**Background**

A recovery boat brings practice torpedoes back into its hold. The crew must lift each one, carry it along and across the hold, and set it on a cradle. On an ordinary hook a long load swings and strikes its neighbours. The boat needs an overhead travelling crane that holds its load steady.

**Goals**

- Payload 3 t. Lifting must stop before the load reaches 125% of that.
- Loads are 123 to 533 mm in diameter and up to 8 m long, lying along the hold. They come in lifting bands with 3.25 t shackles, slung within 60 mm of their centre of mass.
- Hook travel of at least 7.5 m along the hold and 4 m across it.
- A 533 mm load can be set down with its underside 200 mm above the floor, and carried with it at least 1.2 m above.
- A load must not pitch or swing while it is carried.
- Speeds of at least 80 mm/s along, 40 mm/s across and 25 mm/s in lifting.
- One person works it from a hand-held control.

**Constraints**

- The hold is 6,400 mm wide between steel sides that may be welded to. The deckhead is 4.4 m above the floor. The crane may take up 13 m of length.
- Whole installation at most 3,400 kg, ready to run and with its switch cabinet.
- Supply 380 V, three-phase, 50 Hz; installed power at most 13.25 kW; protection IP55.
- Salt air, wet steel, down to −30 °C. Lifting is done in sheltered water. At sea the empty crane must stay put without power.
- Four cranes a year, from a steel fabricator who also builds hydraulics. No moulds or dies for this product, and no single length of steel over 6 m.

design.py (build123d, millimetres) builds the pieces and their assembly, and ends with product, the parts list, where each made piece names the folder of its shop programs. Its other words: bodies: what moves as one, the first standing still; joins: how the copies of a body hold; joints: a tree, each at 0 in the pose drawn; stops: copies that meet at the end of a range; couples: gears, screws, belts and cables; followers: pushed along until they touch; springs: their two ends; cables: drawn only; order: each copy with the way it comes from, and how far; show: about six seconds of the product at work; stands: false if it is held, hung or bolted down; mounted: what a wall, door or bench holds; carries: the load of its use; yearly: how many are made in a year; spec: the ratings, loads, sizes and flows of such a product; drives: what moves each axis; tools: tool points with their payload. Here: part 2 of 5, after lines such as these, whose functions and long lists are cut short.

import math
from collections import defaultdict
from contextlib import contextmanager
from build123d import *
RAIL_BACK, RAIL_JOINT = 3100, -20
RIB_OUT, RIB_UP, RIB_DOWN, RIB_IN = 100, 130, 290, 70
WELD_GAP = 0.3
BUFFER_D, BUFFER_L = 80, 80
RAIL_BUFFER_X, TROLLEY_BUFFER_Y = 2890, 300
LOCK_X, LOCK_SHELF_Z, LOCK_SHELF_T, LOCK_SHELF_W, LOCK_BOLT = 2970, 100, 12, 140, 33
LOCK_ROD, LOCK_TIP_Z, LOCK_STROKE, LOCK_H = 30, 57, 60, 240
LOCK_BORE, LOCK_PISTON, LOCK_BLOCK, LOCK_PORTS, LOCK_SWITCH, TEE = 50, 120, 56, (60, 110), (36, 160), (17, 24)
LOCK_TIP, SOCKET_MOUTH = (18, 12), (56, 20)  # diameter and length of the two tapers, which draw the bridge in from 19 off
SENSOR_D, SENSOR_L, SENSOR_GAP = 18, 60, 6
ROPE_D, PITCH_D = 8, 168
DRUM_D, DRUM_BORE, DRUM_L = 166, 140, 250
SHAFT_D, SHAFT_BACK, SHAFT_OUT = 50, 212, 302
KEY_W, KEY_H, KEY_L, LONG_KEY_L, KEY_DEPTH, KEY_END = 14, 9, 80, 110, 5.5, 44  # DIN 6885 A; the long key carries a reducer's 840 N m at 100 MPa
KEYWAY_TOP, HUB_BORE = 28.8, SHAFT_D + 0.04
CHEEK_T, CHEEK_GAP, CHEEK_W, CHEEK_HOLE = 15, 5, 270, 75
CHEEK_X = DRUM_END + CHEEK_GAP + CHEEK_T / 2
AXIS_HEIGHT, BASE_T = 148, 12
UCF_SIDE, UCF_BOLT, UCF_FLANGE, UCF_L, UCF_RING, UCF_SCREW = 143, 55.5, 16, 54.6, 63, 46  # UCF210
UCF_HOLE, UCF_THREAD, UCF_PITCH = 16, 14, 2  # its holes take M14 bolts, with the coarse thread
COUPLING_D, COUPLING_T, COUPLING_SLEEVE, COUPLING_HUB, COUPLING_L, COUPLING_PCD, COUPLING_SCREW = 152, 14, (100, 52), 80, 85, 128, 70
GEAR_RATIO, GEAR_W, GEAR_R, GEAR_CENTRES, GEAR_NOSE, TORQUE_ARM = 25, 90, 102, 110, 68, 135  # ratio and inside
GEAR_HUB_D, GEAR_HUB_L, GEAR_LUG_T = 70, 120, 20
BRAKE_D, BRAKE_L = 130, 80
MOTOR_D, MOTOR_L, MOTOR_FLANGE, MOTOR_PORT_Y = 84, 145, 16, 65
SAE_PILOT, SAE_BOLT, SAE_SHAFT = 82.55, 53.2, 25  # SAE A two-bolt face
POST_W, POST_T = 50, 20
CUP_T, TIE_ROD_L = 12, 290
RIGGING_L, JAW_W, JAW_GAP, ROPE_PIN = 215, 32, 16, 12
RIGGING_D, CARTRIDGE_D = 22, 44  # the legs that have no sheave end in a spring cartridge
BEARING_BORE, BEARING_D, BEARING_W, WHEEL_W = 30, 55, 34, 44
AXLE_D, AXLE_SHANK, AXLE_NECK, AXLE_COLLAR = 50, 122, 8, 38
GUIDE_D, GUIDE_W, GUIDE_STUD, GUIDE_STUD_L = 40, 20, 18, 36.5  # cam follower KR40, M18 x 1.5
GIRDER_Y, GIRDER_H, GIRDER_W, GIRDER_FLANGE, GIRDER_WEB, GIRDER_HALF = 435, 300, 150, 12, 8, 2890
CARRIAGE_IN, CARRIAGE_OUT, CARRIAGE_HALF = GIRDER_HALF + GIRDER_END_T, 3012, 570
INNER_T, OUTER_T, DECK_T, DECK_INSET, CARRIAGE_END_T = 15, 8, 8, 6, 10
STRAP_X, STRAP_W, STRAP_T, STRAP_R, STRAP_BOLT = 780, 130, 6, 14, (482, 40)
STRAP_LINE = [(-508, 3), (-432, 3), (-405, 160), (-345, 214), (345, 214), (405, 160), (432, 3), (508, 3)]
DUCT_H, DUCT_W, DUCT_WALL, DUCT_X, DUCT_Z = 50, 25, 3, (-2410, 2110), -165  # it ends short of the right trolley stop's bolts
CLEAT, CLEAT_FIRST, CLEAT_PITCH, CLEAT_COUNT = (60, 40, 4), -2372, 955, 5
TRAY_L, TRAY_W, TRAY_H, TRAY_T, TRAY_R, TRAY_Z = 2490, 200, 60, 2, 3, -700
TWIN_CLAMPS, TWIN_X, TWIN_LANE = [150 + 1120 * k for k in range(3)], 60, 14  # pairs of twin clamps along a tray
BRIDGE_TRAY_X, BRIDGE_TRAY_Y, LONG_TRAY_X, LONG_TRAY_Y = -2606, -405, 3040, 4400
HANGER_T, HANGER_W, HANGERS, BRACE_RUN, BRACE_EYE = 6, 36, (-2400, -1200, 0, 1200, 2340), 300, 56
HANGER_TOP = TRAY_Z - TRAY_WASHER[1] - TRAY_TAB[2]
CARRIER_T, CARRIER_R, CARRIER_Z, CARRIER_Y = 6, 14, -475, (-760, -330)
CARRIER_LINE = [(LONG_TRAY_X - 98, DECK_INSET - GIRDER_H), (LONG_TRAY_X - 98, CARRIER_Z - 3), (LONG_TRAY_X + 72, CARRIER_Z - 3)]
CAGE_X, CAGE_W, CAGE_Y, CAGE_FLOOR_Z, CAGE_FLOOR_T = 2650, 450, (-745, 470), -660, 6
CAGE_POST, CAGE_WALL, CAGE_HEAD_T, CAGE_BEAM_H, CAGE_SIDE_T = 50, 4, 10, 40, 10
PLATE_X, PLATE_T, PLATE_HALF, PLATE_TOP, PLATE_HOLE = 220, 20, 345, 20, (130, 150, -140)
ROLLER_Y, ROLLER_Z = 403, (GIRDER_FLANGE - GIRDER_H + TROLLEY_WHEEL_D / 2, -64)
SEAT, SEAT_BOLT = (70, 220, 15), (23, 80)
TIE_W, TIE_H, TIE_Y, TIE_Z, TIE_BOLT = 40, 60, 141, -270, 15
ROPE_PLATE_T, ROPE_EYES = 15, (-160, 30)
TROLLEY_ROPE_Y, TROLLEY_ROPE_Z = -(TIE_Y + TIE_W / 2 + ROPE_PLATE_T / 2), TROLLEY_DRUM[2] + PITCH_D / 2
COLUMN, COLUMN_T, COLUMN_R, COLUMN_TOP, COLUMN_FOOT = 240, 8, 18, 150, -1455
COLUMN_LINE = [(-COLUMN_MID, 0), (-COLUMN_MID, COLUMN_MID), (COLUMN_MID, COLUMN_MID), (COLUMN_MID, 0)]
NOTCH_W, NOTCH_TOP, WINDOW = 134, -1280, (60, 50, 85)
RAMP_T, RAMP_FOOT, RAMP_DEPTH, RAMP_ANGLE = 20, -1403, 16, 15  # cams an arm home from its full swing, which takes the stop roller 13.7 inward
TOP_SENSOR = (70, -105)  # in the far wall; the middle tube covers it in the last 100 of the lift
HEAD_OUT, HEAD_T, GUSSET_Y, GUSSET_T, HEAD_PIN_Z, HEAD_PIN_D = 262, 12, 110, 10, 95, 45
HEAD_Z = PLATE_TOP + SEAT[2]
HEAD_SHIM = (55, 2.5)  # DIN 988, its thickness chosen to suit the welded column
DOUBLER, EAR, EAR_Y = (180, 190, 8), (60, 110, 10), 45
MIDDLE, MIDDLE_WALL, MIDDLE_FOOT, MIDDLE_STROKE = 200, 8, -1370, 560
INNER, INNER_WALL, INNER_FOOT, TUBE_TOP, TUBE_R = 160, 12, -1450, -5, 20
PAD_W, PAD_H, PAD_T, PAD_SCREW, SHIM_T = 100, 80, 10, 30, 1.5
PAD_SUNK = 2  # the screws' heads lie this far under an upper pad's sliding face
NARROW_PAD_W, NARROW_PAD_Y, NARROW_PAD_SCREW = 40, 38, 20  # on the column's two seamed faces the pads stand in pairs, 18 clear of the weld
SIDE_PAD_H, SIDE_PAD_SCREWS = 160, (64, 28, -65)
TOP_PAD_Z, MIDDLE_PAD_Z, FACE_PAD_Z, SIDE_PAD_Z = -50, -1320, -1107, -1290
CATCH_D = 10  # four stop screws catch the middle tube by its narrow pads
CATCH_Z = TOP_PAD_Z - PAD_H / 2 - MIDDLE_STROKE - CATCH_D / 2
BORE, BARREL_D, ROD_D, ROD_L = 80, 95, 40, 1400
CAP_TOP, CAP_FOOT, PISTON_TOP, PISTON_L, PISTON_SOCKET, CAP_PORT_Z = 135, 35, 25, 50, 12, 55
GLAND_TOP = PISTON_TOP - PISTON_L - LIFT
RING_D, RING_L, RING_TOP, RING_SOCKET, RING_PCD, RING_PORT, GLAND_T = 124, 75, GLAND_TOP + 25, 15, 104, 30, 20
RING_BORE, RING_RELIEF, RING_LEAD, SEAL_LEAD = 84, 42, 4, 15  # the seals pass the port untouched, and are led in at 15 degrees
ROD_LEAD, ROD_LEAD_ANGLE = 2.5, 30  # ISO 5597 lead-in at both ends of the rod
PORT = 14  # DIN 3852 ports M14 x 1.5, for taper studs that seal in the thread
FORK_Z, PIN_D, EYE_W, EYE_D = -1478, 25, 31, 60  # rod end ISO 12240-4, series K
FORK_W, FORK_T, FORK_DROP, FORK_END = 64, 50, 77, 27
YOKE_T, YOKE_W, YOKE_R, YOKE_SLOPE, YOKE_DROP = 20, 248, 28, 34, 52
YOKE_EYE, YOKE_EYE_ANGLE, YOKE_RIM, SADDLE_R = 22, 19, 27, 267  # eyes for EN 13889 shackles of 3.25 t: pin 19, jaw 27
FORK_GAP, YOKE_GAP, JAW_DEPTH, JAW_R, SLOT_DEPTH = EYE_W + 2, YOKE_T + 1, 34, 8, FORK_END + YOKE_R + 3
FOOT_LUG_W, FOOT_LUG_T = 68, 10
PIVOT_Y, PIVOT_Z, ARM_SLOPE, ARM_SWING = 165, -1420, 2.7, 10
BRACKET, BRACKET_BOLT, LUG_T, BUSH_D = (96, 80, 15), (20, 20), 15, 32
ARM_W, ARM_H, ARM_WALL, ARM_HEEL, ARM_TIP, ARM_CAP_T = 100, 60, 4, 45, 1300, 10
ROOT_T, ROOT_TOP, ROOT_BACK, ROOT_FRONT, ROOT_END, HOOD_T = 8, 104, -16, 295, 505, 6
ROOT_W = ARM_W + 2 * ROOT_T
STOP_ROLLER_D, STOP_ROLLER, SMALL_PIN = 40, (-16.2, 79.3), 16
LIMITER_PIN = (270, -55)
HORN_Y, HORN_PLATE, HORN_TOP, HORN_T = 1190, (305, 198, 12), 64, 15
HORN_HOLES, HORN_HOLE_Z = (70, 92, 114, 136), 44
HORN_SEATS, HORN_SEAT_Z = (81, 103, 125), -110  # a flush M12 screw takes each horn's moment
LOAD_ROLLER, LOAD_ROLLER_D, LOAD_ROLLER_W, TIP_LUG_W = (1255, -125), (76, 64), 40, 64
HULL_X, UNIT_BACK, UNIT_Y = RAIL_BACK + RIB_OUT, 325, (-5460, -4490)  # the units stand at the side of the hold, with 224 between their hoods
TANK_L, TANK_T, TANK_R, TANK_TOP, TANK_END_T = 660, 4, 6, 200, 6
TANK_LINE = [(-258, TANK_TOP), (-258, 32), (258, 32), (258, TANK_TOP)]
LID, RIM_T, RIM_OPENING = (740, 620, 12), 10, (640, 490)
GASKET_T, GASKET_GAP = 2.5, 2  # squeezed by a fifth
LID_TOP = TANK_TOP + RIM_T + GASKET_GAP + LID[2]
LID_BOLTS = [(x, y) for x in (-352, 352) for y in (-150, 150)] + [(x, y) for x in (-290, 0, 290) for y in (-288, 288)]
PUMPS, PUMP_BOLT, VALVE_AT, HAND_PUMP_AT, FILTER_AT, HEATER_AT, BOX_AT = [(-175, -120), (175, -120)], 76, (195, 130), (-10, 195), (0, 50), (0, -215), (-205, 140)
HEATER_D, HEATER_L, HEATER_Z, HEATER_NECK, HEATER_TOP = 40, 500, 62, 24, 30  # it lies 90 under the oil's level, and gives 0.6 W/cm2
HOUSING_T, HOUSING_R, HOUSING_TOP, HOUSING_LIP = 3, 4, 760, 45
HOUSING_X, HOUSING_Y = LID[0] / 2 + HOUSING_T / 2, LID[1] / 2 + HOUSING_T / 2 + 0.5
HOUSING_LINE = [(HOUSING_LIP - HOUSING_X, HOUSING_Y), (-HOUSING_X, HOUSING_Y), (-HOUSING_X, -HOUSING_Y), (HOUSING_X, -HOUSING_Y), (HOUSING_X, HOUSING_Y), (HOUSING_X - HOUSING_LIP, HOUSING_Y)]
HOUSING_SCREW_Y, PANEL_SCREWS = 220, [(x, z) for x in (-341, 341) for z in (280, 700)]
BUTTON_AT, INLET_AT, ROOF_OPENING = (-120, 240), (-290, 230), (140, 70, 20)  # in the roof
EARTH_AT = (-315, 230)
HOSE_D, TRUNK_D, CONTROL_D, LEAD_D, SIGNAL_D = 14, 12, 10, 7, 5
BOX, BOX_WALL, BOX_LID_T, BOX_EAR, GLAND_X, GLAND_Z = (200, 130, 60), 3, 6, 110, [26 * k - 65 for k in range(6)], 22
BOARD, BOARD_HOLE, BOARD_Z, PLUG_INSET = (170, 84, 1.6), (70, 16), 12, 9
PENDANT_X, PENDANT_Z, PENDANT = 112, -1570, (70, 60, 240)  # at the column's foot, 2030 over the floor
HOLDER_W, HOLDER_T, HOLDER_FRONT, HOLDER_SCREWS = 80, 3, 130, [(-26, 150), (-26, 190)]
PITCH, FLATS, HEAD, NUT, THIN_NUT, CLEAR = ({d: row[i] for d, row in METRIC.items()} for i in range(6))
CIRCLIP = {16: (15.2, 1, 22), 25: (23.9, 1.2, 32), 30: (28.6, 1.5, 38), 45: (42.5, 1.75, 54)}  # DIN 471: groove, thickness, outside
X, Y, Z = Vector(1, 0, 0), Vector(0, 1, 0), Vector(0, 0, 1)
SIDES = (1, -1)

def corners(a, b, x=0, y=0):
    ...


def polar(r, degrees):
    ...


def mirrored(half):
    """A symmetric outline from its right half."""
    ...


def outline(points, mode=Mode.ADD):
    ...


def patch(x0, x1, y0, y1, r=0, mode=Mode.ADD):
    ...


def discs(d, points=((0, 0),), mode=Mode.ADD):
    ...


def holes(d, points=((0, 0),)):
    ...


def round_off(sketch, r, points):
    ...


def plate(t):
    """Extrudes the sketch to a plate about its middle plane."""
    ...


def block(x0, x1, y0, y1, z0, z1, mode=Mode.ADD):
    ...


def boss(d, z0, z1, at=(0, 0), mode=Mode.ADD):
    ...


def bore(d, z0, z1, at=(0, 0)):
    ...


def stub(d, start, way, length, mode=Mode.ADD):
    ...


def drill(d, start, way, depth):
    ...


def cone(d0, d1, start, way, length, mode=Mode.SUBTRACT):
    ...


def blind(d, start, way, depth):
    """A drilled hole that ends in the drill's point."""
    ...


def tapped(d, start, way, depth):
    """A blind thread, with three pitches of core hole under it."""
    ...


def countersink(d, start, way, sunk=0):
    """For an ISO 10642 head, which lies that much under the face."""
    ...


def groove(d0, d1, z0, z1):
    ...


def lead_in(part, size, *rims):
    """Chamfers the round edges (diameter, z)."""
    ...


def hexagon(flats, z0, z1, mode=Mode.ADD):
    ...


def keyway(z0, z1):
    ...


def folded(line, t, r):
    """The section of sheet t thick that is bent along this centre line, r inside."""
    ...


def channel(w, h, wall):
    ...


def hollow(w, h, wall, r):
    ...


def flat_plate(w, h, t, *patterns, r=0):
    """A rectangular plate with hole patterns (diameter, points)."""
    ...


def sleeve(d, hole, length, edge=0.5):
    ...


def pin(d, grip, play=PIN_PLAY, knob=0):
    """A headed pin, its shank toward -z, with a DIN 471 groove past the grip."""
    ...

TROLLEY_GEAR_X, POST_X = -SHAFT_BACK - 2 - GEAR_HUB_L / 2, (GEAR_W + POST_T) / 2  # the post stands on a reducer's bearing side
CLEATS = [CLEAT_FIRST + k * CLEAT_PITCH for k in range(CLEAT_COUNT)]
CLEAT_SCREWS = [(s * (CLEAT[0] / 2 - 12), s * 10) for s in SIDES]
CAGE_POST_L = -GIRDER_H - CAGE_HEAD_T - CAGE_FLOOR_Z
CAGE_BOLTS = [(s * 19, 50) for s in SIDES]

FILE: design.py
def make_carriage_end():
    step, nose = INNER_T + 12, RAIL_BUFFER_X - BUFFER_D / 2 - CARRIAGE_IN
    with BuildPart() as p:
        with BuildSketch():
            outline([(0, -GIRDER_H), (CARRIAGE_OUT - CARRIAGE_IN, -GIRDER_H), (CARRIAGE_OUT - CARRIAGE_IN, 0), (step, 0), (step, -76), (nose, -76), (nose, -175), (0, -230)])
        plate(CARRIAGE_END_T)
    return p.part


def make_strap():
    with BuildPart() as p:
        extrude(folded(STRAP_LINE, STRAP_T, STRAP_R), STRAP_W / 2, both=True)
        for x, z in corners(*STRAP_BOLT):
            drill(CLEAR[10], (x, 0, z), Y, STRAP_T)
    return p.part


def make_cable_duct():
    with BuildPart() as p:
        extrude(channel(DUCT_H, DUCT_W, DUCT_WALL), DUCT_X[1] - DUCT_X[0])
        for x in CLEATS:
            for a, b in CLEAT_SCREWS:
                drill(CLEAR[6], (b, 0, x + a - DUCT_X[0]), Y, DUCT_WALL)
    return p.part


def make_duct_cleat():
    return flat_plate(*CLEAT, (CLEAR[6], CLEAT_SCREWS), r=3)


HANGER_Y = BRIDGE_TRAY_Y - TRAY_W / 2 - 2


def make_tray_hanger():
    out, top = HANGER_Y - HANGER_W, -GIRDER_H
    shape = [(HANGER_Y, HANGER_TOP), (HANGER_Y + TRAY_W, HANGER_TOP), (HANGER_Y + TRAY_W, HANGER_TOP - HANGER_W / 2), (out, HANGER_TOP - HANGER_W), (out, top - 35), (HANGER_Y, top),
             (-GIRDER_Y - 5, top), (-GIRDER_Y - 5, top - 12), (HANGER_Y, top - 70)]
    with BuildPart() as p:
        with BuildSketch() as s:
            outline(shape)
            round_off(s, 15, shape[3:5])
        plate(HANGER_T)
    return p.part


def make_tray_brace():
    foot = TRAY_Z + 10
    with BuildPart() as p:
        with BuildSketch():
            outline([(0, foot), (BRACE_RUN, -GIRDER_H - 14), (BRACE_RUN, GIRDER_FLANGE - GIRDER_H), (BRACE_RUN - 40, GIRDER_FLANGE - GIRDER_H), (BRACE_RUN - 40, -GIRDER_H - 20), (0, foot + 45)])
            discs(BRACE_EYE, [(BRACE_RUN - 18, GIRDER_FLANGE - GIRDER_H)])
        plate(HANGER_T)
    return p.part


CARRIER_CLAMP_Y, HOSE_LANES, CLAMP_BOLT = -690, (-40, -20, 0, 20, 40), 60
CARRIER_LANES, TROLLEY_LANES = (HOSE_D, HOSE_D, HOSE_D, HOSE_D, TRUNK_D), (CONTROL_D, SIGNAL_D, SIGNAL_D, HOSE_D, HOSE_D)  # what each bore grips
LEAD_LANES = (-TWIN_LANE, 10, 18)


def make_hose_carrier():
    """Its z runs toward the near end of the rails."""
    near, far, top = -CARRIER_Y[0], -CARRIER_Y[1], CARRIER_LINE[0][1]
    with BuildPart() as p:
        extrude(Pos(0, 0, far) * folded(CARRIER_LINE, CARRIER_T, CARRIER_R), near - far)
        with BuildSketch(Plane.YZ):
            outline([(top + 1, near + 1), (top + 1, CARRIAGE_HALF - 20), (top - 15, CARRIAGE_HALF - 20), (CARRIER_Z + 50, near), (CARRIER_Z + 50, near + 1)])
            outline([(top - 30, far), (top - 30, far - 1), (CARRIER_Z - 20, far - 1), (CARRIER_Z - 20, CARRIAGE_HALF), (CARRIER_Z + 50, CARRIAGE_HALF)])
        extrude(amount=RAIL_BACK + RIB_OUT, mode=Mode.SUBTRACT)
        for s in SIDES:
            drill(CLEAR[8], (LONG_TRAY_X + s * CLAMP_BOLT, CARRIER_Z, -CARRIER_CLAMP_Y), -Y, CARRIER_T)
    return p.part


BOX_SCREWS = [(s * BOX_EAR, 0) for s in SIDES]
CAGE_BOX_Y = 230


def make_cage_floor():
    with BuildPart() as p:
        with BuildSketch():
            patch(-CAGE_W / 2 - 8, CAGE_W / 2 + 8, CAGE_Y[0] - 8, CAGE_Y[1] + 8, 10)
            holes(6, [(0, CAGE_BOX_Y + x) for x, _ in BOX_SCREWS])
            holes(12, corners((CAGE_W - CAGE_POST) / 2, GIRDER_Y))  # the posts drain here
        plate(CAGE_FLOOR_T)
    return p.part


def make_cage_beam():
    with BuildPart() as p:
        extrude(channel(CAGE_POST, CAGE_BEAM_H, CAGE_WALL), CAGE_Y[1] - CAGE_Y[0])
    return p.part


def make_cage_post():
    with BuildPart() as p:
        extrude(hollow(CAGE_POST, CAGE_POST, CAGE_WALL, 2 * CAGE_WALL), CAGE_POST_L)
    return p.part


def make_cage_side():  # braces the posts against the rope's pull
    with BuildPart() as p:
        with BuildSketch():
            outline(mirrored([(CAGE_W / 2 - 8, 0), (CAGE_W / 2 - 8, 140), (190, 140), (160, 90), (50, 48)]))
        plate(CAGE_SIDE_T)
    return p.part


def make_cage_head():
    with BuildPart() as p:
        with BuildSketch():
            patch(-38, 38, -CAGE_POST / 2 - 8, GIRDER_W / 2 - 3, 6)
            holes(CLEAR[12], CAGE_BOLTS)
        plate(CAGE_HEAD_T)
    return p.part


def make_trolley_winch_base():
    with BuildPart() as p:
        with BuildSketch():
            patch(TROLLEY_GEAR_X + POST_X - 25, CHEEK_X + 25, -TORQUE_ARM - POST_W / 2 - 4, CHEEK_W / 2 + 10, 8)
        plate(BASE_T)
    return p.part


# ---------------------------------------------------------------- trolley
AXLE_ROOT = ROLLER_Y - BEARING_W / 2 - AXLE_NECK - AXLE_SHANK
TIE_L = 2 * PLATE_X - PLATE_T


def make_trolley_plate():
    with BuildPart() as p:
        with BuildSketch():
            outline(mirrored([(PLATE_HALF, -GIRDER_H), (PLATE_HALF, -18), (SEAT[1] / 2 + 20, PLATE_TOP)]))
            for s in SIDES:
                for z in ROLLER_Z:
                    patch(s * AXLE_ROOT, s * (PLATE_HALF + 1), z - AXLE_D / 2 - 0.2, z + AXLE_D / 2 + 0.2, mode=Mode.SUBTRACT)
            holes(PLATE_HOLE[0], [(s * PLATE_HOLE[1], PLATE_HOLE[2]) for s in SIDES])
            holes(CLEAR[12], corners(TIE_Y, TIE_BOLT, 0, TIE_Z))
        plate(PLATE_T)
    return p.part


def make_column_seat():
    return flat_plate(*SEAT, (12, corners(*SEAT_BOLT)), r=5)


def make_trolley_tie():
    with BuildPart() as p:
        block(-TIE_W / 2, TIE_W / 2, -TIE_H / 2, TIE_H / 2, -TIE_L / 2, TIE_L / 2)
        for y, z in corners(TIE_BOLT, TIE_L / 2):
            tapped(12, (0, y, z), Z * -math.copysign(1, z), 26)
    return p.part


def make_rope_plate():
    left, right = ROPE_EYES
    with BuildPart() as p:
        with BuildSketch():
            outline([(left - 22, TIE_Z + 20), (left - 22, TROLLEY_ROPE_Z), (right + 22, TROLLEY_ROPE_Z), (right + 22, TIE_Z + 20)])
            with Locations(((left + right) / 2, TROLLEY_ROPE_Z)):
                SlotCenterToCenter(right - left, 44)
            holes(ROPE_PIN + 1, [(x, TROLLEY_ROPE_Z) for x in ROPE_EYES])
        plate(ROPE_PLATE_T)
    return p.part


# ---------------------------------------------------------------- telescope
PAD_HOLES, NARROW_PAD_HOLES, SIDE_PAD_HOLES = [(s * PAD_SCREW, 0) for s in SIDES], [(0, s * NARROW_PAD_SCREW) for s in SIDES], [(0, z) for z in SIDE_PAD_SCREWS]
PAD_PAIR = [s * NARROW_PAD_Y for s in SIDES]
FACES = [X, Y, -X, -Y]
BRACKET_Z = INNER_FOOT + BRACKET[1] / 2


def column_half(*threads):
    face = COLUMN / 2
    with BuildPart() as p:
        extrude(Pos(0, 0, COLUMN_FOOT) * folded(COLUMN_LINE, COLUMN_T, COLUMN_R), COLUMN_TOP - COLUMN_FOOT)
        block(-NOTCH_W / 2, NOTCH_W / 2, 0, face, COLUMN_FOOT, NOTCH_TOP, Mode.SUBTRACT)
        drill(HEAD_PIN_D + 0.3, (0, face, HEAD_PIN_Z), -Y, COLUMN_T)
        with BuildSketch(Plane.YZ):  # way for the hoses
            with Locations((0, WINDOW[2])):
                RectangleRounded(*WINDOW[:2], 10)
        extrude(amount=face, both=True, mode=Mode.SUBTRACT)
        for s in SIDES:
            drill(CLEAR[8], (s * PAD_SCREW, face, FACE_PAD_Z), -Y, COLUMN_T)
            for z in SIDE_PAD_SCREWS:
                drill(CLEAR[8], (s * face, NARROW_PAD_Y, SIDE_PAD_Z + z), X * -s, COLUMN_T)
            drill(CATCH_D, (s * face, NARROW_PAD_Y, CATCH_Z), X * -s, COLUMN_T)
        for d, x, z in threads:
            drill(d, (x, face, z), -Y, COLUMN_T)
    return p.part


def make_column_half():
    return column_half()


def make_far_column_half():
    return column_half((SENSOR_D, *TOP_SENSOR), *[(6, PENDANT_X + x, PENDANT_Z + z) for x, z in HOLDER_SCREWS])


def make_roller_ramp():
    """Closes the top of the column's notch; a pad behind it passes the stop roller's 30 kN on to the sliding tubes."""
    face, run = RAMP_T / 2, RAMP_DEPTH / math.tan(math.radians(RAMP_ANGLE))
    screws = [(x, MIDDLE_PAD_Z - RAMP_FOOT) for x, _ in PAD_HOLES]
    with BuildPart() as p:
        with BuildSketch():
            patch(WELD_GAP - NOTCH_W / 2, NOTCH_W / 2 - WELD_GAP, 0, NOTCH_TOP - RAMP_FOOT)
            holes(CLEAR[8], screws)
        plate(RAMP_T)
        with BuildSketch(Plane.YZ):
            outline([(0, face - RAMP_DEPTH), (run, face), (0, face)])
        extrude(amount=NOTCH_W / 2, both=True, mode=Mode.SUBTRACT)
        for at in screws:
            countersink(8, (*at, face), -Z, 0.2)
    return p.part


def make_head_base():
    with BuildPart() as p:
        with BuildSketch():
            patch(COLUMN / 2 - COLUMN_T, HEAD_OUT, -COLUMN / 2, COLUMN / 2)
            RectangleRounded(COLUMN, COLUMN, COLUMN_R + COLUMN_T, mode=Mode.SUBTRACT)
            patch(COLUMN / 2 + 15, PLATE_X - SEAT[0] / 2 - 5, -36, 36, 10, Mode.SUBTRACT)
            holes(CLEAR[12], corners(*SEAT_BOLT, PLATE_X))
        plate(HEAD_T)
    return p.part


def make_head_gusset():
    """Stands on a corner of the column, in line with the wall that carries the head pin; the corner's round is the groove of its weld."""
    low, r = HEAD_Z + HEAD_T, COLUMN_R + COLUMN_T
    flat = COLUMN / 2 - r
    root = flat + math.sqrt(r**2 - (GUSSET_Y - GUSSET_T / 2 - flat) ** 2)
    with BuildPart() as p:
        with BuildSketch():
            outline([(root, low), (HEAD_OUT - 3, low), (HEAD_OUT - 3, low + 8), (COLUMN / 2 + 12, COLUMN_TOP - 6), (root, COLUMN_TOP - 6)])
        plate(GUSSET_T)
    return p.part


def make_pad_doubler():
    with BuildPart() as p:
        with BuildSketch():
            RectangleRounded(*DOUBLER[:2], 12)
            holes(CLEAR[8], PAD_HOLES)
        plate(DOUBLER[2])
        for at in PAD_HOLES:
            countersink(8, (*at, DOUBLER[2] / 2), -Z)
    return p.part


def make_lock_ear():
    """Takes the 20 mm bar that holds the inner tube up at sea; it is taken out for work, and left out here."""
    with BuildPart() as p:
        with BuildSketch():
            discs(EAR[0])
            patch(-EAR[0] / 2, EAR[0] / 2, 0, EAR[1] - EAR[0] / 2)
            holes(22)
        plate(EAR[2])
    return p.part


TROLLEY_CLAMP_Y = BRIDGE_TRAY_Y


def make_trolley_hose_arm():
    with BuildPart() as p:
        with BuildSketch() as s:
            shape = mirrored([(80, -COLUMN / 2), (35, -260), (35, TROLLEY_CLAMP_Y - CLAMP_BOLT - 18)])
            outline(shape)
            round_off(s, 10, shape[2:4])
            holes(CLEAR[8], [(0, TROLLEY_CLAMP_Y + k * CLAMP_BOLT) for k in SIDES])
        plate(CARRIER_T + 2)
    return p.part


def make_pendant_holder():
    """A pocket of square tube, mitred toward the front; the pendant stands in it to over its middle."""
    half = HOLDER_W / 2
    with BuildPart() as p:
        extrude(hollow(HOLDER_W, HOLDER_W, HOLDER_T, 2 * HOLDER_T), HOLDER_FRONT + HOLDER_W + 1)
        split(bisect_by=Plane((0, half, HOLDER_FRONT), z_dir=Y + Z), keep=Keep.BOTTOM)
        for x, z in HOLDER_SCREWS:
            drill(CLEAR[6], (x, -half, z), Y, HOLDER_T)
    return p.part


def make_pendant_floor():
    """A finger pushes the pendant up through its hole."""
    return flat_plate(HOLDER_W - 2, HOLDER_W - 2, HOLDER_T, (40, [(0, 0)]), r=5)


def face_holes(size, wall, d, z, faces=FACES, points=PAD_HOLES, sunk=False):
    for way in faces:
        for across, up in points:
            start = way * size / 2 + Z.cross(way) * across + Z * (z + up)
            drill(CLEAR[d] if sunk else d, start, -way, wall)
            if sunk:
                countersink(d, start, -way, 0.2)


def make_middle_tube():
    with BuildPart() as p:
        extrude(Pos(0, 0, MIDDLE_FOOT) * hollow(MIDDLE, MIDDLE, MIDDLE_WALL, TUBE_R), TUBE_TOP - MIDDLE_FOOT)
        face_holes(MIDDLE, MIDDLE_WALL, 8, TOP_PAD_Z, [Y, -Y])
        face_holes(MIDDLE, MIDDLE_WALL, 8, TOP_PAD_Z, [X, -X], corners(NARROW_PAD_Y, NARROW_PAD_SCREW))
        face_holes(MIDDLE, MIDDLE_WALL, 8, MIDDLE_PAD_Z, sunk=True)
    return p.part


def make_inner_tube():
    with BuildPart() as p:
        extrude(Pos(0, 0, INNER_FOOT) * hollow(INNER, INNER, INNER_WALL, TUBE_R), TUBE_TOP - INNER_FOOT)
        face_holes(INNER, INNER_WALL, 8, TOP_PAD_Z)
        for s in SIDES:
            for x, z in corners(*BRACKET_BOLT, 0, BRACKET_Z):
                drill(12, (x, s * INNER / 2, z), Y * -s, INNER_WALL)
    return p.part


def sliding_pad(w, points):
    with BuildPart() as p:
        with BuildSketch():
            RectangleRounded(w, PAD_H, 5)
            holes(CLEAR[8], points)
        plate(PAD_T)
        for at in points:
            countersink(8, (*at, PAD_T / 2), -Z, PAD_SUNK)
    return p.part


def make_upper_pad():
    return sliding_pad(PAD_W, PAD_HOLES)


def make_narrow_pad():
    return sliding_pad(NARROW_PAD_W, NARROW_PAD_HOLES)


def make_lower_pad():
    return flat_plate(PAD_W, PAD_H, PAD_T, (8, PAD_HOLES), r=5)


def make_side_pad():
    return flat_plate(NARROW_PAD_W, SIDE_PAD_H, PAD_T, (8, SIDE_PAD_HOLES), r=5)


def make_pad_shim():
    return flat_plate(PAD_W, PAD_H - 2, SHIM_T, (CLEAR[8], PAD_HOLES), r=5)


def make_narrow_shim():
    return flat_plate(NARROW_PAD_W, PAD_H - 2, SHIM_T, (CLEAR[8], NARROW_PAD_HOLES), r=5)


def make_side_shim():
    return flat_plate(NARROW_PAD_W, SIDE_PAD_H - 2, SHIM_T, (CLEAR[8], SIDE_PAD_HOLES), r=5)


def make_foot_lug():
    with BuildPart() as p:
        with BuildSketch():
            outline(mirrored([(28, -14), (FOOT_LUG_W / 2, 25), (FOOT_LUG_W / 2, INNER_FOOT - FORK_Z + 32)]))
            discs(2 * math.hypot(28, 14))
            holes(PIN_D)
        plate(FOOT_LUG_T)
    return p.part


# ---------------------------------------------------------------- hoist cylinder, fork and yoke
BARREL_FOOT = RING_TOP - RING_SOCKET
RING_FOOT = RING_TOP - RING_L
GLAND_BOLTS = [polar(RING_PCD / 2, 22.5 + 45 * k) for k in range(8)]
GLAND_SEAL_Z, ROD_SEAL_Z, WIPER_Z = 9, 2, -GLAND_T + 2  # from the gland's shoulder
ROD_SEAL, WIPER, PISTON_SEAL, GUIDE_RING = (50, 7), (48, 5), (66, 8), (76.9, 9.7)  # groove diameter and width
WIPER_LIP = 45.5  # the opening of an ISO 6195 A housing
SEAL_SLOPE = math.tan(math.radians(SEAL_LEAD))
GUIDE_RING_Z = (5, PISTON_L - 5 - GUIDE_RING[1])


def make_cylinder_barrel():  # honed tube
    return sleeve(BARREL_D, BORE, CAP_FOOT - BARREL_FOOT, 0)


def make_cylinder_cap():
    with BuildPart() as p:
        boss(BARREL_D, CAP_FOOT, CAP_TOP)
        boss(BORE - 0.3, PISTON_TOP, CAP_FOOT)
        lead_in(p, 2, (BARREL_D, CAP_TOP), (BARREL_D, CAP_FOOT))
        lead_in(p, 1, (BORE - 0.3, PISTON_TOP))
        drill(HEAD_PIN_D, (0, -BARREL_D / 2, HEAD_PIN_Z), Y, BARREL_D)
        blind(8, (28, 0, PISTON_TOP), Z, CAP_PORT_Z - PISTON_TOP)
        tapped(PORT, (BARREL_D / 2, 0, CAP_PORT_Z), -X, 15)
    return p.part


def make_cylinder_ring():
    """It is welded on a mandrel, which keeps its bore in line with the barrel's."""
    with BuildPart() as p:
        boss(RING_D, 0, RING_L)
        bore(BORE, 0, RING_L)
        bore(RING_BORE, 0, RING_RELIEF)
        cone(RING_BORE, BORE, (0, 0, RING_RELIEF), Z, (RING_BORE - BORE) / 2 / SEAL_SLOPE)
        bore(BARREL_D + 0.4, RING_L - RING_SOCKET, RING_L)
        cone(RING_BORE + 2 * RING_LEAD * SEAL_SLOPE, RING_BORE, (0, 0, 0), Z, RING_LEAD)
        lead_in(p, 1.5, (RING_D, 0), (RING_D, RING_L))
        for at in GLAND_BOLTS:
            tapped(8, (*at, 0), Z, 18)
        drill(PORT, (*polar(RING_D / 2, 45), RING_PORT), -(X + Y).normalized(), 30)
    return p.part


def make_cylinder_gland():
    nose = GLAND_TOP - RING_FOOT
    with BuildPart() as p:
        boss(RING_D, -GLAND_T, 0)
        boss(RING_BORE - 0.06, 0, 20)
        boss(66, 0, nose)
        bore(ROD_D + 0.08, -GLAND_T, nose)
        lead_in(p, 1, (RING_D, -GLAND_T), (RING_BORE - 0.06, 20), (66, nose), (ROD_D + 0.08, nose))
        groove(RING_BORE - 6.4, RING_BORE + 1, GLAND_SEAL_Z - 2.6, GLAND_SEAL_Z + 2.6)
        bore(ROD_SEAL[0], ROD_SEAL_Z, ROD_SEAL_Z + ROD_SEAL[1])
        bore(WIPER[0], WIPER_Z, WIPER_Z + WIPER[1])
        bore(WIPER_LIP, -GLAND_T, WIPER_Z)
        for at in GLAND_BOLTS:
            bore(CLEAR[8], -GLAND_T, 0, at)
    return p.part


def make_piston():
    d = BORE - 1  # only its guide rings touch the barrel
    with BuildPart() as p:
        boss(d, 0, PISTON_L)
        bore(CLEAR[20] - 1, 0, PISTON_L)
        bore(ROD_D + 0.08, 0, PISTON_SOCKET)
        bore(33, PISTON_L - 21, PISTON_L)
        lead_in(p, 1, (d, 0), (d, PISTON_L), (ROD_D + 0.08, 0))
        groove(PISTON_SEAL[0], BORE, (PISTON_L - PISTON_SEAL[1]) / 2, (PISTON_L + PISTON_SEAL[1]) / 2)
        for z in GUIDE_RING_Z:
            groove(GUIDE_RING[0], BORE, z, z + GUIDE_RING[1])
        bore(ROD_D + 4.8, 4, 8)
    return p.part


ROD_END_D = ROD_D - 2 * ROD_LEAD * math.tan(math.radians(ROD_LEAD_ANGLE))


def make_piston_rod():
    with BuildPart() as p:
        boss(ROD_D, ROD_LEAD - ROD_L, -ROD_LEAD)
        for z, way in ((0, -Z), (-ROD_L, Z)):
            cone(ROD_END_D, ROD_D, (0, 0, z), way, ROD_LEAD, Mode.ADD)
        tapped(20, (0, 0, 0), -Z, 44)
        tapped(24, (0, 0, -ROD_L), Z, 38)
    return p.part


def make_head_pin():
    return pin(HEAD_PIN_D, COLUMN, 0.2)


def make_head_shim():
    return sleeve(HEAD_SHIM[0], HEAD_PIN_D + 0.1, HEAD_SHIM[1], 0)


def make_head_spacer():
    return sleeve(60, HEAD_PIN_D + 1, (COLUMN - BARREL_D) / 2 - COLUMN_T - 1)


def make_fork():
    """A jaw for the rod end above, and across it a slot for the yoke below."""
    half, foot = FORK_W / 2, -FORK_DROP - FORK_END
    with BuildPart() as p:
        with BuildSketch() as s:
            shape = mirrored([(16, foot), (half, foot + 20), (half, FORK_END)])
            outline(shape)
            round_off(s, 12, shape[:2] + shape[4:])
            patch(-FORK_GAP / 2, FORK_GAP / 2, -JAW_DEPTH, 60, JAW_R, Mode.SUBTRACT)
            holes(PIN_D, [(0, -FORK_DROP)])
        plate(FORK_T)
        block(-half, half, foot, foot + SLOT_DEPTH, -YOKE_GAP / 2, YOKE_GAP / 2, Mode.SUBTRACT)
        drill(PIN_D, (-half, 0, 0), X, FORK_W)
    return p.part


def make_yoke():
    """A saddle for a load of 533 diameter. The load's band, which is left out, is shackled to the outer eyes and draws it up against the arms' rollers."""
    half, apex, centre = YOKE_W / 2, YOKE_R / math.cos(math.radians(YOKE_SLOPE)), -YOKE_DROP - YOKE_RIM - SADDLE_R
    shoulder, tip = apex - half * math.tan(math.radians(YOKE_SLOPE)), centre + math.sqrt(SADDLE_R**2 - half**2)
    eyes = [polar(SADDLE_R + YOKE_RIM, 90 + k * YOKE_EYE_ANGLE) for k in (-1, 0, 1)]
    with BuildPart() as p:
        with BuildSketch() as s:
            outline([(0, apex), (-half, shoulder), (-half, tip - 1), (half, tip - 1), (half, shoulder)])
            holes(2 * SADDLE_R, [(0, centre)])
            round_off(s, YOKE_R, [(0, apex)])
            round_off(s, 25, [(k * half, shoulder) for k in SIDES])
            round_off(s, 6, [(k * half, tip) for k in SIDES])
            holes(PIN_D)
            holes(YOKE_EYE, [(x, centre + y) for x, y in eyes])
        plate(YOKE_T)
    return p.part


FOOT_GRIP = INNER - 2 * INNER_WALL


def make_fork_pin():
    return pin(PIN_D, FOOT_GRIP)


def make_fork_spacer():
    return sleeve(34, PIN_D + 0.5, (FOOT_GRIP - FORK_W) / 2 - FOOT_LUG_T - 1)


def make_yoke_pin():
    return pin(PIN_D, FORK_T)


# ---------------------------------------------------------------- arms
def on_arm(y, z, raised=0):
    """A point of the arm as its bracket sees it."""
    c, s = polar(1, raised - ARM_SLOPE)
    return y * c - z * s, y * s + z * c


def make_arm_bracket():
    return flat_plate(*BRACKET, (CLEAR[12], corners(*BRACKET_BOLT)))


def make_arm_lug():
    """The arm rests on the lower facet of the nose and is stopped by the upper one. The notch takes the ramp's foot, and the middle tube stands on the horn behind it."""
    back, low, high = INNER / 2 + BRACKET[2] - PIVOT_Y, INNER_FOOT - PIVOT_Z, MIDDLE_FOOT - PIVOT_Z
    floor = RAMP_FOOT - PIVOT_Z - 3
    nose, notch = [on_arm(ARM_HEEL, -27), on_arm(ARM_HEEL, -12), (ARM_HEEL - 5, 0), on_arm(ARM_HEEL, 12, ARM_SWING), on_arm(ARM_HEEL, 27, ARM_SWING)], [(-40, floor), (-58, floor)]
    with BuildPart() as p:
        with BuildSketch() as s:
            outline([(back, low), *nose, (-10, 30), *notch, (-61, high), (back, high)])
            round_off(s, 4, notch)
            holes(BUSH_D)
        plate(LUG_T)
    return p.part


def make_arm_bush():
    d = BUSH_D + 0.05
    with BuildPart() as p:
        boss(d, -LUG_T, 0)
        boss(40, 0, 1.6)
        bore(PIN_D, -LUG_T, 1.6)
        lead_in(p, 0.5, (d, -LUG_T), (PIN_D, -LUG_T), (PIN_D, 1.6))
    return p.part


ARM_L = ARM_TIP - ARM_HEEL - 2 * ARM_CAP_T


def make_arm_tube():
    with BuildPart() as p:
        extrude(hollow(ARM_W, ARM_H, ARM_WALL, 2 * ARM_WALL), ARM_L)
        drill(8, (0, -ARM_H / 2, ARM_L - 120), Y, ARM_WALL)  # drain
    return p.part


def make_arm_cap():
    return flat_plate(ARM_W - 2, ARM_H - 2, ARM_CAP_T, r=7)


def make_root_cheek():
    """Its back stays inside the stop roller, which so meets the column first."""
    y, z = LIMITER_PIN
    low, back = -ARM_H / 2, STOP_ROLLER[0] - 16
    with BuildPart() as p:
        with BuildSketch():
            outline([(back + 4, low), (y - 50, low), (y - 20, z), (y + 20, z), (y + 50, low), (ROOT_END, low), (ROOT_END, ARM_H / 2), (ROOT_FRONT + 10, ROOT_TOP), (ROOT_BACK, ROOT_TOP), (back, STOP_ROLLER[1] + 6)])
            discs(40, [LIMITER_PIN])
            holes(PIN_D)
            holes(SMALL_PIN, [STOP_ROLLER, LIMITER_PIN])
        plate(ROOT_T)
    return p.part


def make_root_hood():
    return flat_plate(ROOT_W - 6, ROOT_FRONT - ROOT_BACK, HOOD_T)


def make_root_web():
    return flat_plate(ARM_W, ROOT_TOP - ARM_H / 2, HOOD_T, (12, [(0, -18)]))


def make_horn_plate():
    w, h, t = HORN_PLATE
    with BuildPart() as p:
        with BuildSketch():
            patch(-w / 2, w / 2, HORN_TOP - h, HORN_TOP, 6)
            patch(-ARM_W / 2 - WELD_GAP, ARM_W / 2 + WELD_GAP, -ARM_H, ARM_H / 2, mode=Mode.SUBTRACT)
            patch(-ARM_W / 2 - 12, ARM_W / 2 + 12, -h, -ARM_H / 2 + 8, mode=Mode.SUBTRACT)
            holes(10, [(s * x, HORN_HOLE_Z) for s in SIDES for x in HORN_HOLES])
            holes(12, [(s * x, HORN_SEAT_Z) for s in SIDES for x in HORN_SEATS])
        plate(t)
    return p.part

def make_horn():
    """Its inner edge follows a load of 533 diameter."""
    out, inner = HORN_PLATE[0] / 2 + 2.5, 98
    with BuildPart() as p:
        with BuildSketch() as s:
            with BuildLine():
                Polyline((inner, -160), (inner, HORN_TOP + 3), (out, HORN_TOP + 3), (out, -95))
                RadiusArc((out, -95), (180, -155), -85)
                RadiusArc((180, -155), (253, -305), 290)
                Line((253, -305), (243, -309))
                RadiusArc((243, -309), (120, -188), -280)
                RadiusArc((120, -188), (inner, -160), 35)
            make_face()
            round_off(s, 4, [(253, -305), (243, -309), (out, HORN_TOP + 3), (inner, HORN_TOP + 3)])
            holes(CLEAR[10], [(x, HORN_HOLE_Z) for x in HORN_HOLES[2:]])
            holes(CLEAR[12], [(HORN_SEATS[-1], HORN_SEAT_Z)])
        plate(HORN_T)
        countersink(12, (HORN_SEATS[-1], HORN_SEAT_Z, HORN_T / 2), -Z)
    return p.part


def make_right_horn():
    return mirror(make_horn(), about=Plane.YZ)


def make_roller_lug():
    with BuildPart() as p:
        with BuildSketch():
            outline(mirrored([(22, 0), (TIP_LUG_W / 2, 70), (TIP_LUG_W / 2, -LOAD_ROLLER[1] + 15)]))
            discs(44)
            holes(SMALL_PIN)
        plate(ROOT_T)
    return p.part


def make_load_roller():
    big, small = LOAD_ROLLER_D
    with BuildPart() as p:
        cone(small, big, (0, 0, 0), Z, LOAD_ROLLER_W, Mode.ADD)
        boss(26, -9, 0)
        bore(SMALL_PIN + 0.3, -9, LOAD_ROLLER_W)
        lead_in(p, 2, (big, LOAD_ROLLER_W), (small, 0))
    return p.part


def make_stop_roller():
    return sleeve(STOP_ROLLER_D, SMALL_PIN, ARM_W - 2, 1)


def make_arm_pin():
    return pin(PIN_D, ROOT_W)


def make_roller_pin():
    return pin(SMALL_PIN, ROOT_W)


def make_limiter_pin():
    """Takes the loose limiter for loads under 3 m, which is left out."""
    return pin(SMALL_PIN, ROOT_W, knob=27)


# ---------------------------------------------------------------- power units and junction boxes
def make_tank_shell():
    with BuildPart() as p:
        extrude(folded(TANK_LINE, TANK_T, TANK_R), TANK_L / 2, both=True)
    return p.part


def make_tank_end():
    half = TANK_LINE[-1][0] + 12
    with BuildPart() as p:
        with BuildSketch():
            outline(mirrored([(half - 90, 20), (half - 70, 0), (half, 0), (half, TANK_TOP)]))
            patch(-UNIT_BACK, 10 - half, 0, TANK_TOP - 60)
        plate(TANK_END_T)
    return p.part


def tank_frame(t, hole):
    with BuildPart() as p:
        with BuildSketch():
            RectangleRounded(LID[0] - 4, LID[1] - 4, 10)
            RectangleRounded(*RIM_OPENING, 15, mode=Mode.SUBTRACT)
            holes(hole, LID_BOLTS)
        plate(t)
    return p.part


def make_tank_rim():
    return tank_frame(RIM_T, 8)


def make_tank_gasket():
    return tank_frame(GASKET_T, CLEAR[8])


def beside(at, half):
    return [(at[0] + s * half, at[1]) for s in SIDES]


VALVE_BOLT, HAND_PUMP_BOLT, FILTER_BOLT = 105, 45, 60


def make_tank_lid():
    with BuildPart() as p:
        with BuildSketch():
            RectangleRounded(*LID[:2], 10)
            holes(CLEAR[8], LID_BOLTS)
            holes(150, PUMPS)
            holes(12, [at for pump in PUMPS for at in corners(PUMP_BOLT, PUMP_BOLT, *pump)])
            holes(70, [VALVE_AT, FILTER_AT])
            holes(30, [HAND_PUMP_AT])
            holes(HEATER_NECK + 1, [HEATER_AT])
            holes(10, beside(VALVE_AT, VALVE_BOLT) + beside(HAND_PUMP_AT, HAND_PUMP_BOLT) + beside(FILTER_AT, FILTER_BOLT))
            holes(6, [*beside(BOX_AT, BOX_EAR), EARTH_AT])
        plate(LID[2])
        for x, y in corners(LID[0] / 2, HOUSING_SCREW_Y):
            tapped(5, (x, y, 0), X * -math.copysign(1, x), 12)
    return p.part


HOUSING_FOOT, CLINCH_HOLE = LID_TOP - LID[2] - 6, 6.4


def make_unit_housing():
    wall = HOUSING_X + HOUSING_T / 2
    with BuildPart() as p:
        extrude(Pos(0, 0, HOUSING_FOOT) * folded(HOUSING_LINE, HOUSING_T, HOUSING_R), HOUSING_TOP - HOUSING_FOOT)
        for x, y in corners(wall, HOUSING_SCREW_Y):
            drill(CLEAR[5], (x, y, LID_TOP - LID[2] / 2), X * -math.copysign(1, x), HOUSING_T)
        for x, z in PANEL_SCREWS:
            drill(CLINCH_HOLE, (x, HOUSING_Y + HOUSING_T / 2, z), -Y, HOUSING_T)
    return p.part


def make_unit_roof():
    with BuildPart() as p:
        with BuildSketch():
            RectangleRounded(2 * HOUSING_X + 12, 2 * HOUSING_Y + 12, 10)
            with Locations(VALVE_AT):
                RectangleRounded(*ROOF_OPENING, mode=Mode.SUBTRACT)
            holes(22, [BUTTON_AT])
            holes(50, [INLET_AT])
        plate(HOUSING_T)
    return p.part


def make_unit_panel():
    with BuildPart() as p:
        with BuildSketch():
            patch(10 - HOUSING_X, HOUSING_X - 10, HOUSING_FOOT, HOUSING_TOP - 2, 6)
            holes(CLEAR[5], PANEL_SCREWS)
            with Locations(*[(x, z) for x, _ in PUMPS for z in (330, 660)]):  # cooling air for the motors
                with GridLocations(0, 24, 1, 4):
                    SlotOverall(200, 8, mode=Mode.SUBTRACT)
        plate(HOUSING_T)
    return p.part


def make_terminal_board():
    with BuildPart() as p:
        with BuildSketch():
            Rectangle(*BOARD[:2])
            holes(3.2, corners(*BOARD_HOLE))
        extrude(amount=BOARD[2])
    return p.part


# ---------------------------------------------------------------- standard parts
def make_bolt(d, length):
    with BuildPart() as p:
        boss(d, -length, 0)
        hexagon(FLATS[d], 0, HEAD[d])
    return p.part


def make_cap_screw(d, length):
    with BuildPart() as p:
        boss(d, -length, 0)
        boss({4: 7, 5: 8.5, 6: 10, 8: 13, 10: 16}.get(d, 1.5 * d), 0, d)
        hexagon({4: 3, 5: 4, 6: 5, 8: 6, 10: 8, 12: 10, 20: 17}[d], 0.45 * d, d, Mode.SUBTRACT)
    return p.part


def make_countersunk_screw(d, length):
    with BuildPart() as p:
        boss(d, -length, 0)
        cone(2.24 * d, d, (0, 0, 0), -Z, 0.62 * d, Mode.ADD)
        hexagon(0.6 * d, -0.44 * d, 0, Mode.SUBTRACT)
    return p.part


def make_set_screw(d, length):
    with BuildPart() as p:
        boss(d, -length, 0)
        hexagon(d / 2, -0.39 * d, 0, Mode.SUBTRACT)
    return p.part


def make_pan_screw(d, length):
    with BuildPart() as p:
        boss(d, -length, 0)
        boss(5.6, 0, 2.4)
        lead_in(p, 1, (5.6, 2.4))
    return p.part


def make_nut(d, heights=NUT):
    with BuildPart() as p:
        hexagon(FLATS[d], 0, heights[d])
        bore(d, 0, heights[d])
    return p.part


def make_thin_nut(d):
    return make_nut(d, THIN_NUT)


def make_lock_nut(d):
    with BuildPart() as p:
        hexagon(FLATS[d], 0, NUT[d])
        boss(0.94 * FLATS[d], 0, NUT[d] + 0.3 * d)
        bore(d, 0, NUT[d] + 0.3 * d)
    return p.part


def make_guide_nut():
    return make_nut(GUIDE_STUD)


def make_rod_end_nut():
    return make_thin_nut(24)


def make_heater_nut():
    return make_thin_nut(HEATER_NECK)


def make_clinch_nut(d):
    with BuildPart() as p:
        boss(8.7, 0, 2)
        boss(CLINCH_HOLE, -0.9, 0)
        bore(d, -0.9, 2)
    return p.part


def make_circlip(d):
    root, thick, outside = CIRCLIP[d]
    with BuildPart() as p:
        boss(outside, 0, thick)
        bore(root, 0, thick)
        block(0, outside, -1.5, 1.5, 0, thick, Mode.SUBTRACT)
    return p.part


def make_bore_circlip():
    with BuildPart() as p:
        boss(BEARING_D + 3, 0, 2)
        bore(BEARING_D - 6, 0, 2)
        block(0, BEARING_D, -7, 7, 0, 2, Mode.SUBTRACT)
    return p.part


def make_key(length=KEY_L):
    with BuildPart() as p:
        with BuildSketch():
            SlotOverall(length, KEY_W)
        extrude(amount=KEY_H)
    return p.part


def make_long_key():
    return make_key(LONG_KEY_L)


def make_tie_rod():
    with BuildPart() as p:
        boss(20, -TIE_ROD_L, 0)
    return p.part


def make_o_ring(hole, cord):
    with BuildPart() as p:
        Torus((hole + cord) / 2, cord / 2)
    return p.part


def make_rod_seal():
    return sleeve(ROD_SEAL[0], ROD_D - 1.4, ROD_SEAL[1] - 1, 1)


def make_rod_wiper():
    with BuildPart() as p:
        boss(WIPER[0], 0, WIPER[1] - 0.6)
        cone(WIPER_LIP - 0.5, ROD_D + 1, (0, 0, 0), -Z, 3.5, Mode.ADD)
        bore(ROD_D - 1, -3.5, WIPER[1])
    return p.part


def make_piston_seal():
    return sleeve(BORE + 1.8, PISTON_SEAL[0], PISTON_SEAL[1] - 1.2, 1.2)


def make_guide_ring():
    with BuildPart() as p:
        boss(BORE - 0.04, 0, GUIDE_RING[1] - 0.2)
        bore(GUIDE_RING[0], 0, GUIDE_RING[1])
        block(0, BORE, -1.5, 1.5, 0, GUIDE_RING[1], Mode.SUBTRACT)
    return p.part


def make_roof_grommet():
    w, d, r = ROOF_OPENING
    with BuildPart() as p:
        extrude(hollow(w, d, 3, r), HOUSING_T)
        for z in (-2, HOUSING_T):
            extrude(Pos(0, 0, z) * hollow(w + 4, d + 4, 5, r + 2), 2)
    return p.part


def make_earth_lug():
    with BuildPart() as p:
        boss(12, 0, 1)
        block(-14, 0, -3, 3, 0, 1)
        block(-16, -11, -3, 3, 0, 12)
        bore(CLEAR[6], 0, 1)
    return p.part


# ---------------------------------------------------------------- bought units
def make_bearing_inner_ring():
    with BuildPart() as p:
        boss(39, -BEARING_W / 2, BEARING_W / 2)
        boss(45, -12, 12)
        bore(BEARING_BORE, -BEARING_W / 2, BEARING_W / 2)
        lead_in(p, 0.8, *[(BEARING_BORE, s * BEARING_W / 2) for s in SIDES])
    return p.part


def make_bearing_outer_ring():
    with BuildPart() as p:
        boss(BEARING_D, -BEARING_W / 2, BEARING_W / 2)
        bore(41, -BEARING_W / 2, BEARING_W / 2)
        bore(45.1, -12.05, 12.05)
        lead_in(p, 0.8, *[(BEARING_D, s * BEARING_W / 2) for s in SIDES])
    return p.part


def make_flange_bearing():
    with BuildPart() as p:
        with BuildSketch():
            RectangleRounded(UCF_SIDE, UCF_SIDE, 12)
            holes(UCF_HOLE, corners(UCF_BOLT, UCF_BOLT))
        extrude(amount=UCF_FLANGE)
        cone(116, 106, (0, 0, UCF_FLANGE), Z, 21, Mode.ADD)
        bore(UCF_RING + 2, 0, UCF_L)
        bore(90.1, 9.95, 34.05)
    return p.part


def make_flange_bearing_ring():
    with BuildPart() as p:
        boss(UCF_RING, 0, UCF_L)
        boss(90, 10, 34)
        bore(SHAFT_D, 0, UCF_L)
        drill(8, (0, 0, UCF_SCREW), Y, UCF_RING)
    return p.part


COUPLING_BOLTS = [polar(COUPLING_PCD / 2, 30 + 60 * k) for k in range(6)]


def coupling_half(*shoulders):
    """A flanged hub with these shoulders (diameter, length); fitted bolts centre it."""
    with BuildPart() as p:
        boss(COUPLING_D, 0, COUPLING_T)
        for d, length in shoulders:
            boss(d, 0, length)
        bore(HUB_BORE, 0, COUPLING_L)
        lead_in(p, 1, (COUPLING_D, 0), (COUPLING_D, COUPLING_T), *shoulders, (HUB_BORE, 0), (HUB_BORE, COUPLING_L))
        keyway(0, COUPLING_L)
        for at in COUPLING_BOLTS:
            bore(10.1, 0, COUPLING_T, at)
        drill(8, (-COUPLING_HUB / 2, 0, COUPLING_SCREW), X, COUPLING_HUB / 2)
    return p.part


def make_coupling_half():
    """Hub, sleeve and flange of a gear coupling, whose crowned teeth let its two shafts stand half a degree out of line."""
    return coupling_half(COUPLING_SLEEVE, (COUPLING_HUB, COUPLING_L))


def make_rigid_coupling_half():
    """The left cross shaft has no bearing: a rigid half at each end hangs it in the teeth of its neighbours' halves."""
    return coupling_half((COUPLING_HUB, COUPLING_L))


def make_guide_stud():
    """The origin is the shoulder; the roller lies on +z."""
    with BuildPart() as p:
        boss(GUIDE_STUD, -GUIDE_STUD_L, 0)
        boss(26, 0, GUIDE_W + 1.5)
        boss(30, 6, GUIDE_W - 4)
        hexagon(8, GUIDE_W - 5, GUIDE_W + 1.5, Mode.SUBTRACT)
    return p.part


def make_guide_roller():
    with BuildPart() as p:
        boss(GUIDE_D, 1, GUIDE_W + 1)
        bore(27, 1, GUIDE_W + 1)
        bore(30.1, 5.95, GUIDE_W - 3.95)
        lead_in(p, 1, (GUIDE_D, 1), (GUIDE_D, GUIDE_W + 1))
    return p.part


def drive_tongue(z0, z1, at=(0, 0), mode=Mode.ADD):
    """A 25 mm shaft end with its key, or the socket for it."""
    play = 0.04 if mode == Mode.SUBTRACT else 0
    boss(SAE_SHAFT + play, z0, z1, at, mode)
    block(at[0], at[0] + 15.5 + play, at[1] - 4 - play, at[1] + 4 + play, z0, z1, mode)


INPUT = (GEAR_CENTRES, 0)


def make_reducer_case():
    half = GEAR_W / 2
    with BuildPart() as p:
        with BuildSketch() as s:
            discs(2 * GEAR_R)
            discs(2 * GEAR_NOSE, [INPUT])
            outline([(32, -97), (GEAR_CENTRES + 21, -64.7), (GEAR_CENTRES + 21, 64.7), (32, 97)])
        extrude(amount=half, both=True)
        with BuildSketch(Plane.XY.offset(-half)):
            patch(-TORQUE_ARM, -GEAR_R + 20, -22, 22)
            discs(44, [(-TORQUE_ARM, 0)])
            holes(CLEAR[16], [(-TORQUE_ARM, 0)])
        extrude(amount=GEAR_LUG_T)
        bore(186, -20, 20)
        bore(46, -20, 20, INPUT)
        bore(GEAR_HUB_D + 0.1, -half, half)
        bore(80.1, -32.05, 32.05)
        bore(38.1, -30, half, INPUT)
        bore(SAE_PILOT + 0.05, half - 6, half, INPUT)
        for s in SIDES:
            bore(12, half - 22, half, (GEAR_CENTRES + s * SAE_BOLT, 0))
    return p.part


def make_reducer_hub():
    half = GEAR_HUB_L / 2
    with BuildPart() as p:
        boss(GEAR_HUB_D, -half, half)
        boss(80, -32, 32)
        boss(178, -17, 17)
        bore(HUB_BORE, -half, half)
        keyway(-half, half)
    return p.part


def make_reducer_pinion():
    with BuildPart() as p:
        boss(38, -29.9, GEAR_W / 2 - 7)
        boss(41, -19.9, 19.9)
        drive_tongue(0, GEAR_W / 2, mode=Mode.SUBTRACT)
    return p.part


def make_brake_case():
    with BuildPart() as p:
        boss(BRAKE_D, 0, BRAKE_L)
        lead_in(p, 2, (BRAKE_D, 0), (BRAKE_D, BRAKE_L))
        boss(SAE_PILOT, -5, 0)
        stub(20, (0, BRAKE_D / 2 - 5, 40), Y, 17)
        bore(38.1, -5, BRAKE_L)
        bore(88, 22, 52)
        bore(SAE_PILOT + 0.05, BRAKE_L - 6, BRAKE_L)
        for s in SIDES:
            bore(CLEAR[12], 0, BRAKE_L, (s * SAE_BOLT, 0))
    return p.part


def make_brake_discs():
    with BuildPart() as p:
        boss(38, -4, BRAKE_L - 7)
        for k in range(4):
            boss(86, 22.1 + 8.6 * k, 26.1 + 8.6 * k)
        drive_tongue(-40, -4)
        drive_tongue(BRAKE_L - 45, BRAKE_L, mode=Mode.SUBTRACT)
    return p.part


def make_motor_case():
    with BuildPart() as p:
        with BuildSketch():
            discs(96)
            SlotCenterToCenter(2 * SAE_BOLT, 26)
            outline(mirrored([(24, -41.5), (SAE_BOLT + 8, -10), (SAE_BOLT + 8, 10), (24, 41.5)]))
            holes(CLEAR[12], [(s * SAE_BOLT, 0) for s in SIDES])
        extrude(amount=MOTOR_FLANGE)
        boss(SAE_PILOT, -5, 0)
        boss(MOTOR_D, 0, MOTOR_L)
        lead_in(p, 4, (MOTOR_D, MOTOR_L))
        block(-32, 32, 30, MOTOR_PORT_Y + 20, 60, MOTOR_L - 10)  # counterbalance and shuttle valves
        for s in SIDES:
            stub(20, (s * 15, MOTOR_PORT_Y, MOTOR_L - 10), Z, 25)
        bore(30.1, -5, 110)
        bore(60.1, 79.95, 110)
    return p.part


def make_motor_shaft():
    with BuildPart() as p:
        boss(30, -6, 109.9)
        boss(60, 80, 109.9)
        drive_tongue(-42, -6)
    return p.part


def make_rope_clamp():
    """The origin lies on the drum's axis, which runs along x. It stands on its heel, and its toe presses 0.3 into the rope."""
    r = DRUM_D / 2
    with BuildPart() as p:
        block(-15.5, 6.5, -15, 15, r - 3, r + 14)
        drill(DRUM_D, (-16, 0, 0), X, 32)
        block(-16, 3, -15, 15, r - 3, (PITCH_D + ROPE_D) / 2 - 0.3, Mode.SUBTRACT)
        bore(8.4, r - 5, r + 14)
    return p.part


def rope_end(barrel):
    """The jaw's pin lies along z, the rope leaves toward +x."""
    with BuildPart() as p:
        with BuildSketch():
            discs(28)
            patch(0, 42, -14, 14)
        plate(JAW_W)
        block(-15, 28, -15, 15, -JAW_GAP / 2, JAW_GAP / 2, Mode.SUBTRACT)
        bore(ROPE_PIN + 0.5, -JAW_W / 2, JAW_W / 2)
        stub(12, (40, 0, 0), X, 130)
        stub(barrel, (55, 0, 0), X, 95)
        stub(16, (160, 0, 0), X, RIGGING_L - 160)
    return p.part


def make_rigging_screw():
    return rope_end(RIGGING_D)


def make_spring_anchor():
    """The rope's tension holds its spring on the stop; when the other leg pulls and stretches, it takes up the slack."""
    return rope_end(CARTRIDGE_D)


def make_buffer():
    with BuildPart() as p:
        boss(BUFFER_D, 0, BUFFER_L)
        fillet(p.edges().sort_by(Axis.Z)[-1], 10)
        boss(12, -18, 0)
    return p.part


def make_lock_cylinder():
    with BuildPart() as p:
        with BuildSketch():
            RectangleRounded(88, 88, 10)
            holes(CLEAR[10], corners(LOCK_BOLT, LOCK_BOLT))
        extrude(amount=14)
        boss(64, 0, LOCK_H)
        lead_in(p, 3, (64, LOCK_H))
        block(24, LOCK_BLOCK, -20, 20, LOCK_PORTS[0] - 20, LOCK_PORTS[1] + 20)  # pilot check valves hold the rod up or down
        block(-8, 8, LOCK_SWITCH[0] - 8, LOCK_SWITCH[0] + 8, 50, LOCK_SWITCH[1])  # the two end switches
        for z in LOCK_PORTS:
            drill(PORT, (LOCK_BLOCK, 0, z), -X, 15)
        bore(LOCK_ROD + 0.1, 0, LOCK_PISTON)
        bore(LOCK_BORE + 0.1, LOCK_PISTON - LOCK_STROKE, LOCK_PISTON + 25)
    return p.part


def make_lock_rod():
    tip, (point, taper) = LOCK_TIP_Z - LOCK_SHELF_Z - LOCK_SHELF_T, LOCK_TIP
    with BuildPart() as p:
        cone(point, LOCK_ROD, (0, 0, tip), Z, taper, Mode.ADD)
        boss(LOCK_ROD, tip + taper, LOCK_PISTON)
        boss(LOCK_BORE, LOCK_PISTON, LOCK_PISTON + 25)
    return p.part


def make_hose_tee():
    out, half = TEE
    with BuildPart() as p:
        stub(PORT, (-12, 0, 0), X, 14)
        block(0, out + 10, -10, 10, -10, 10)
        stub(18, (out, -half, 0), Y, 2 * half)
        drill(8, (-12, 0, 0), X, out + 12)
    return p.part
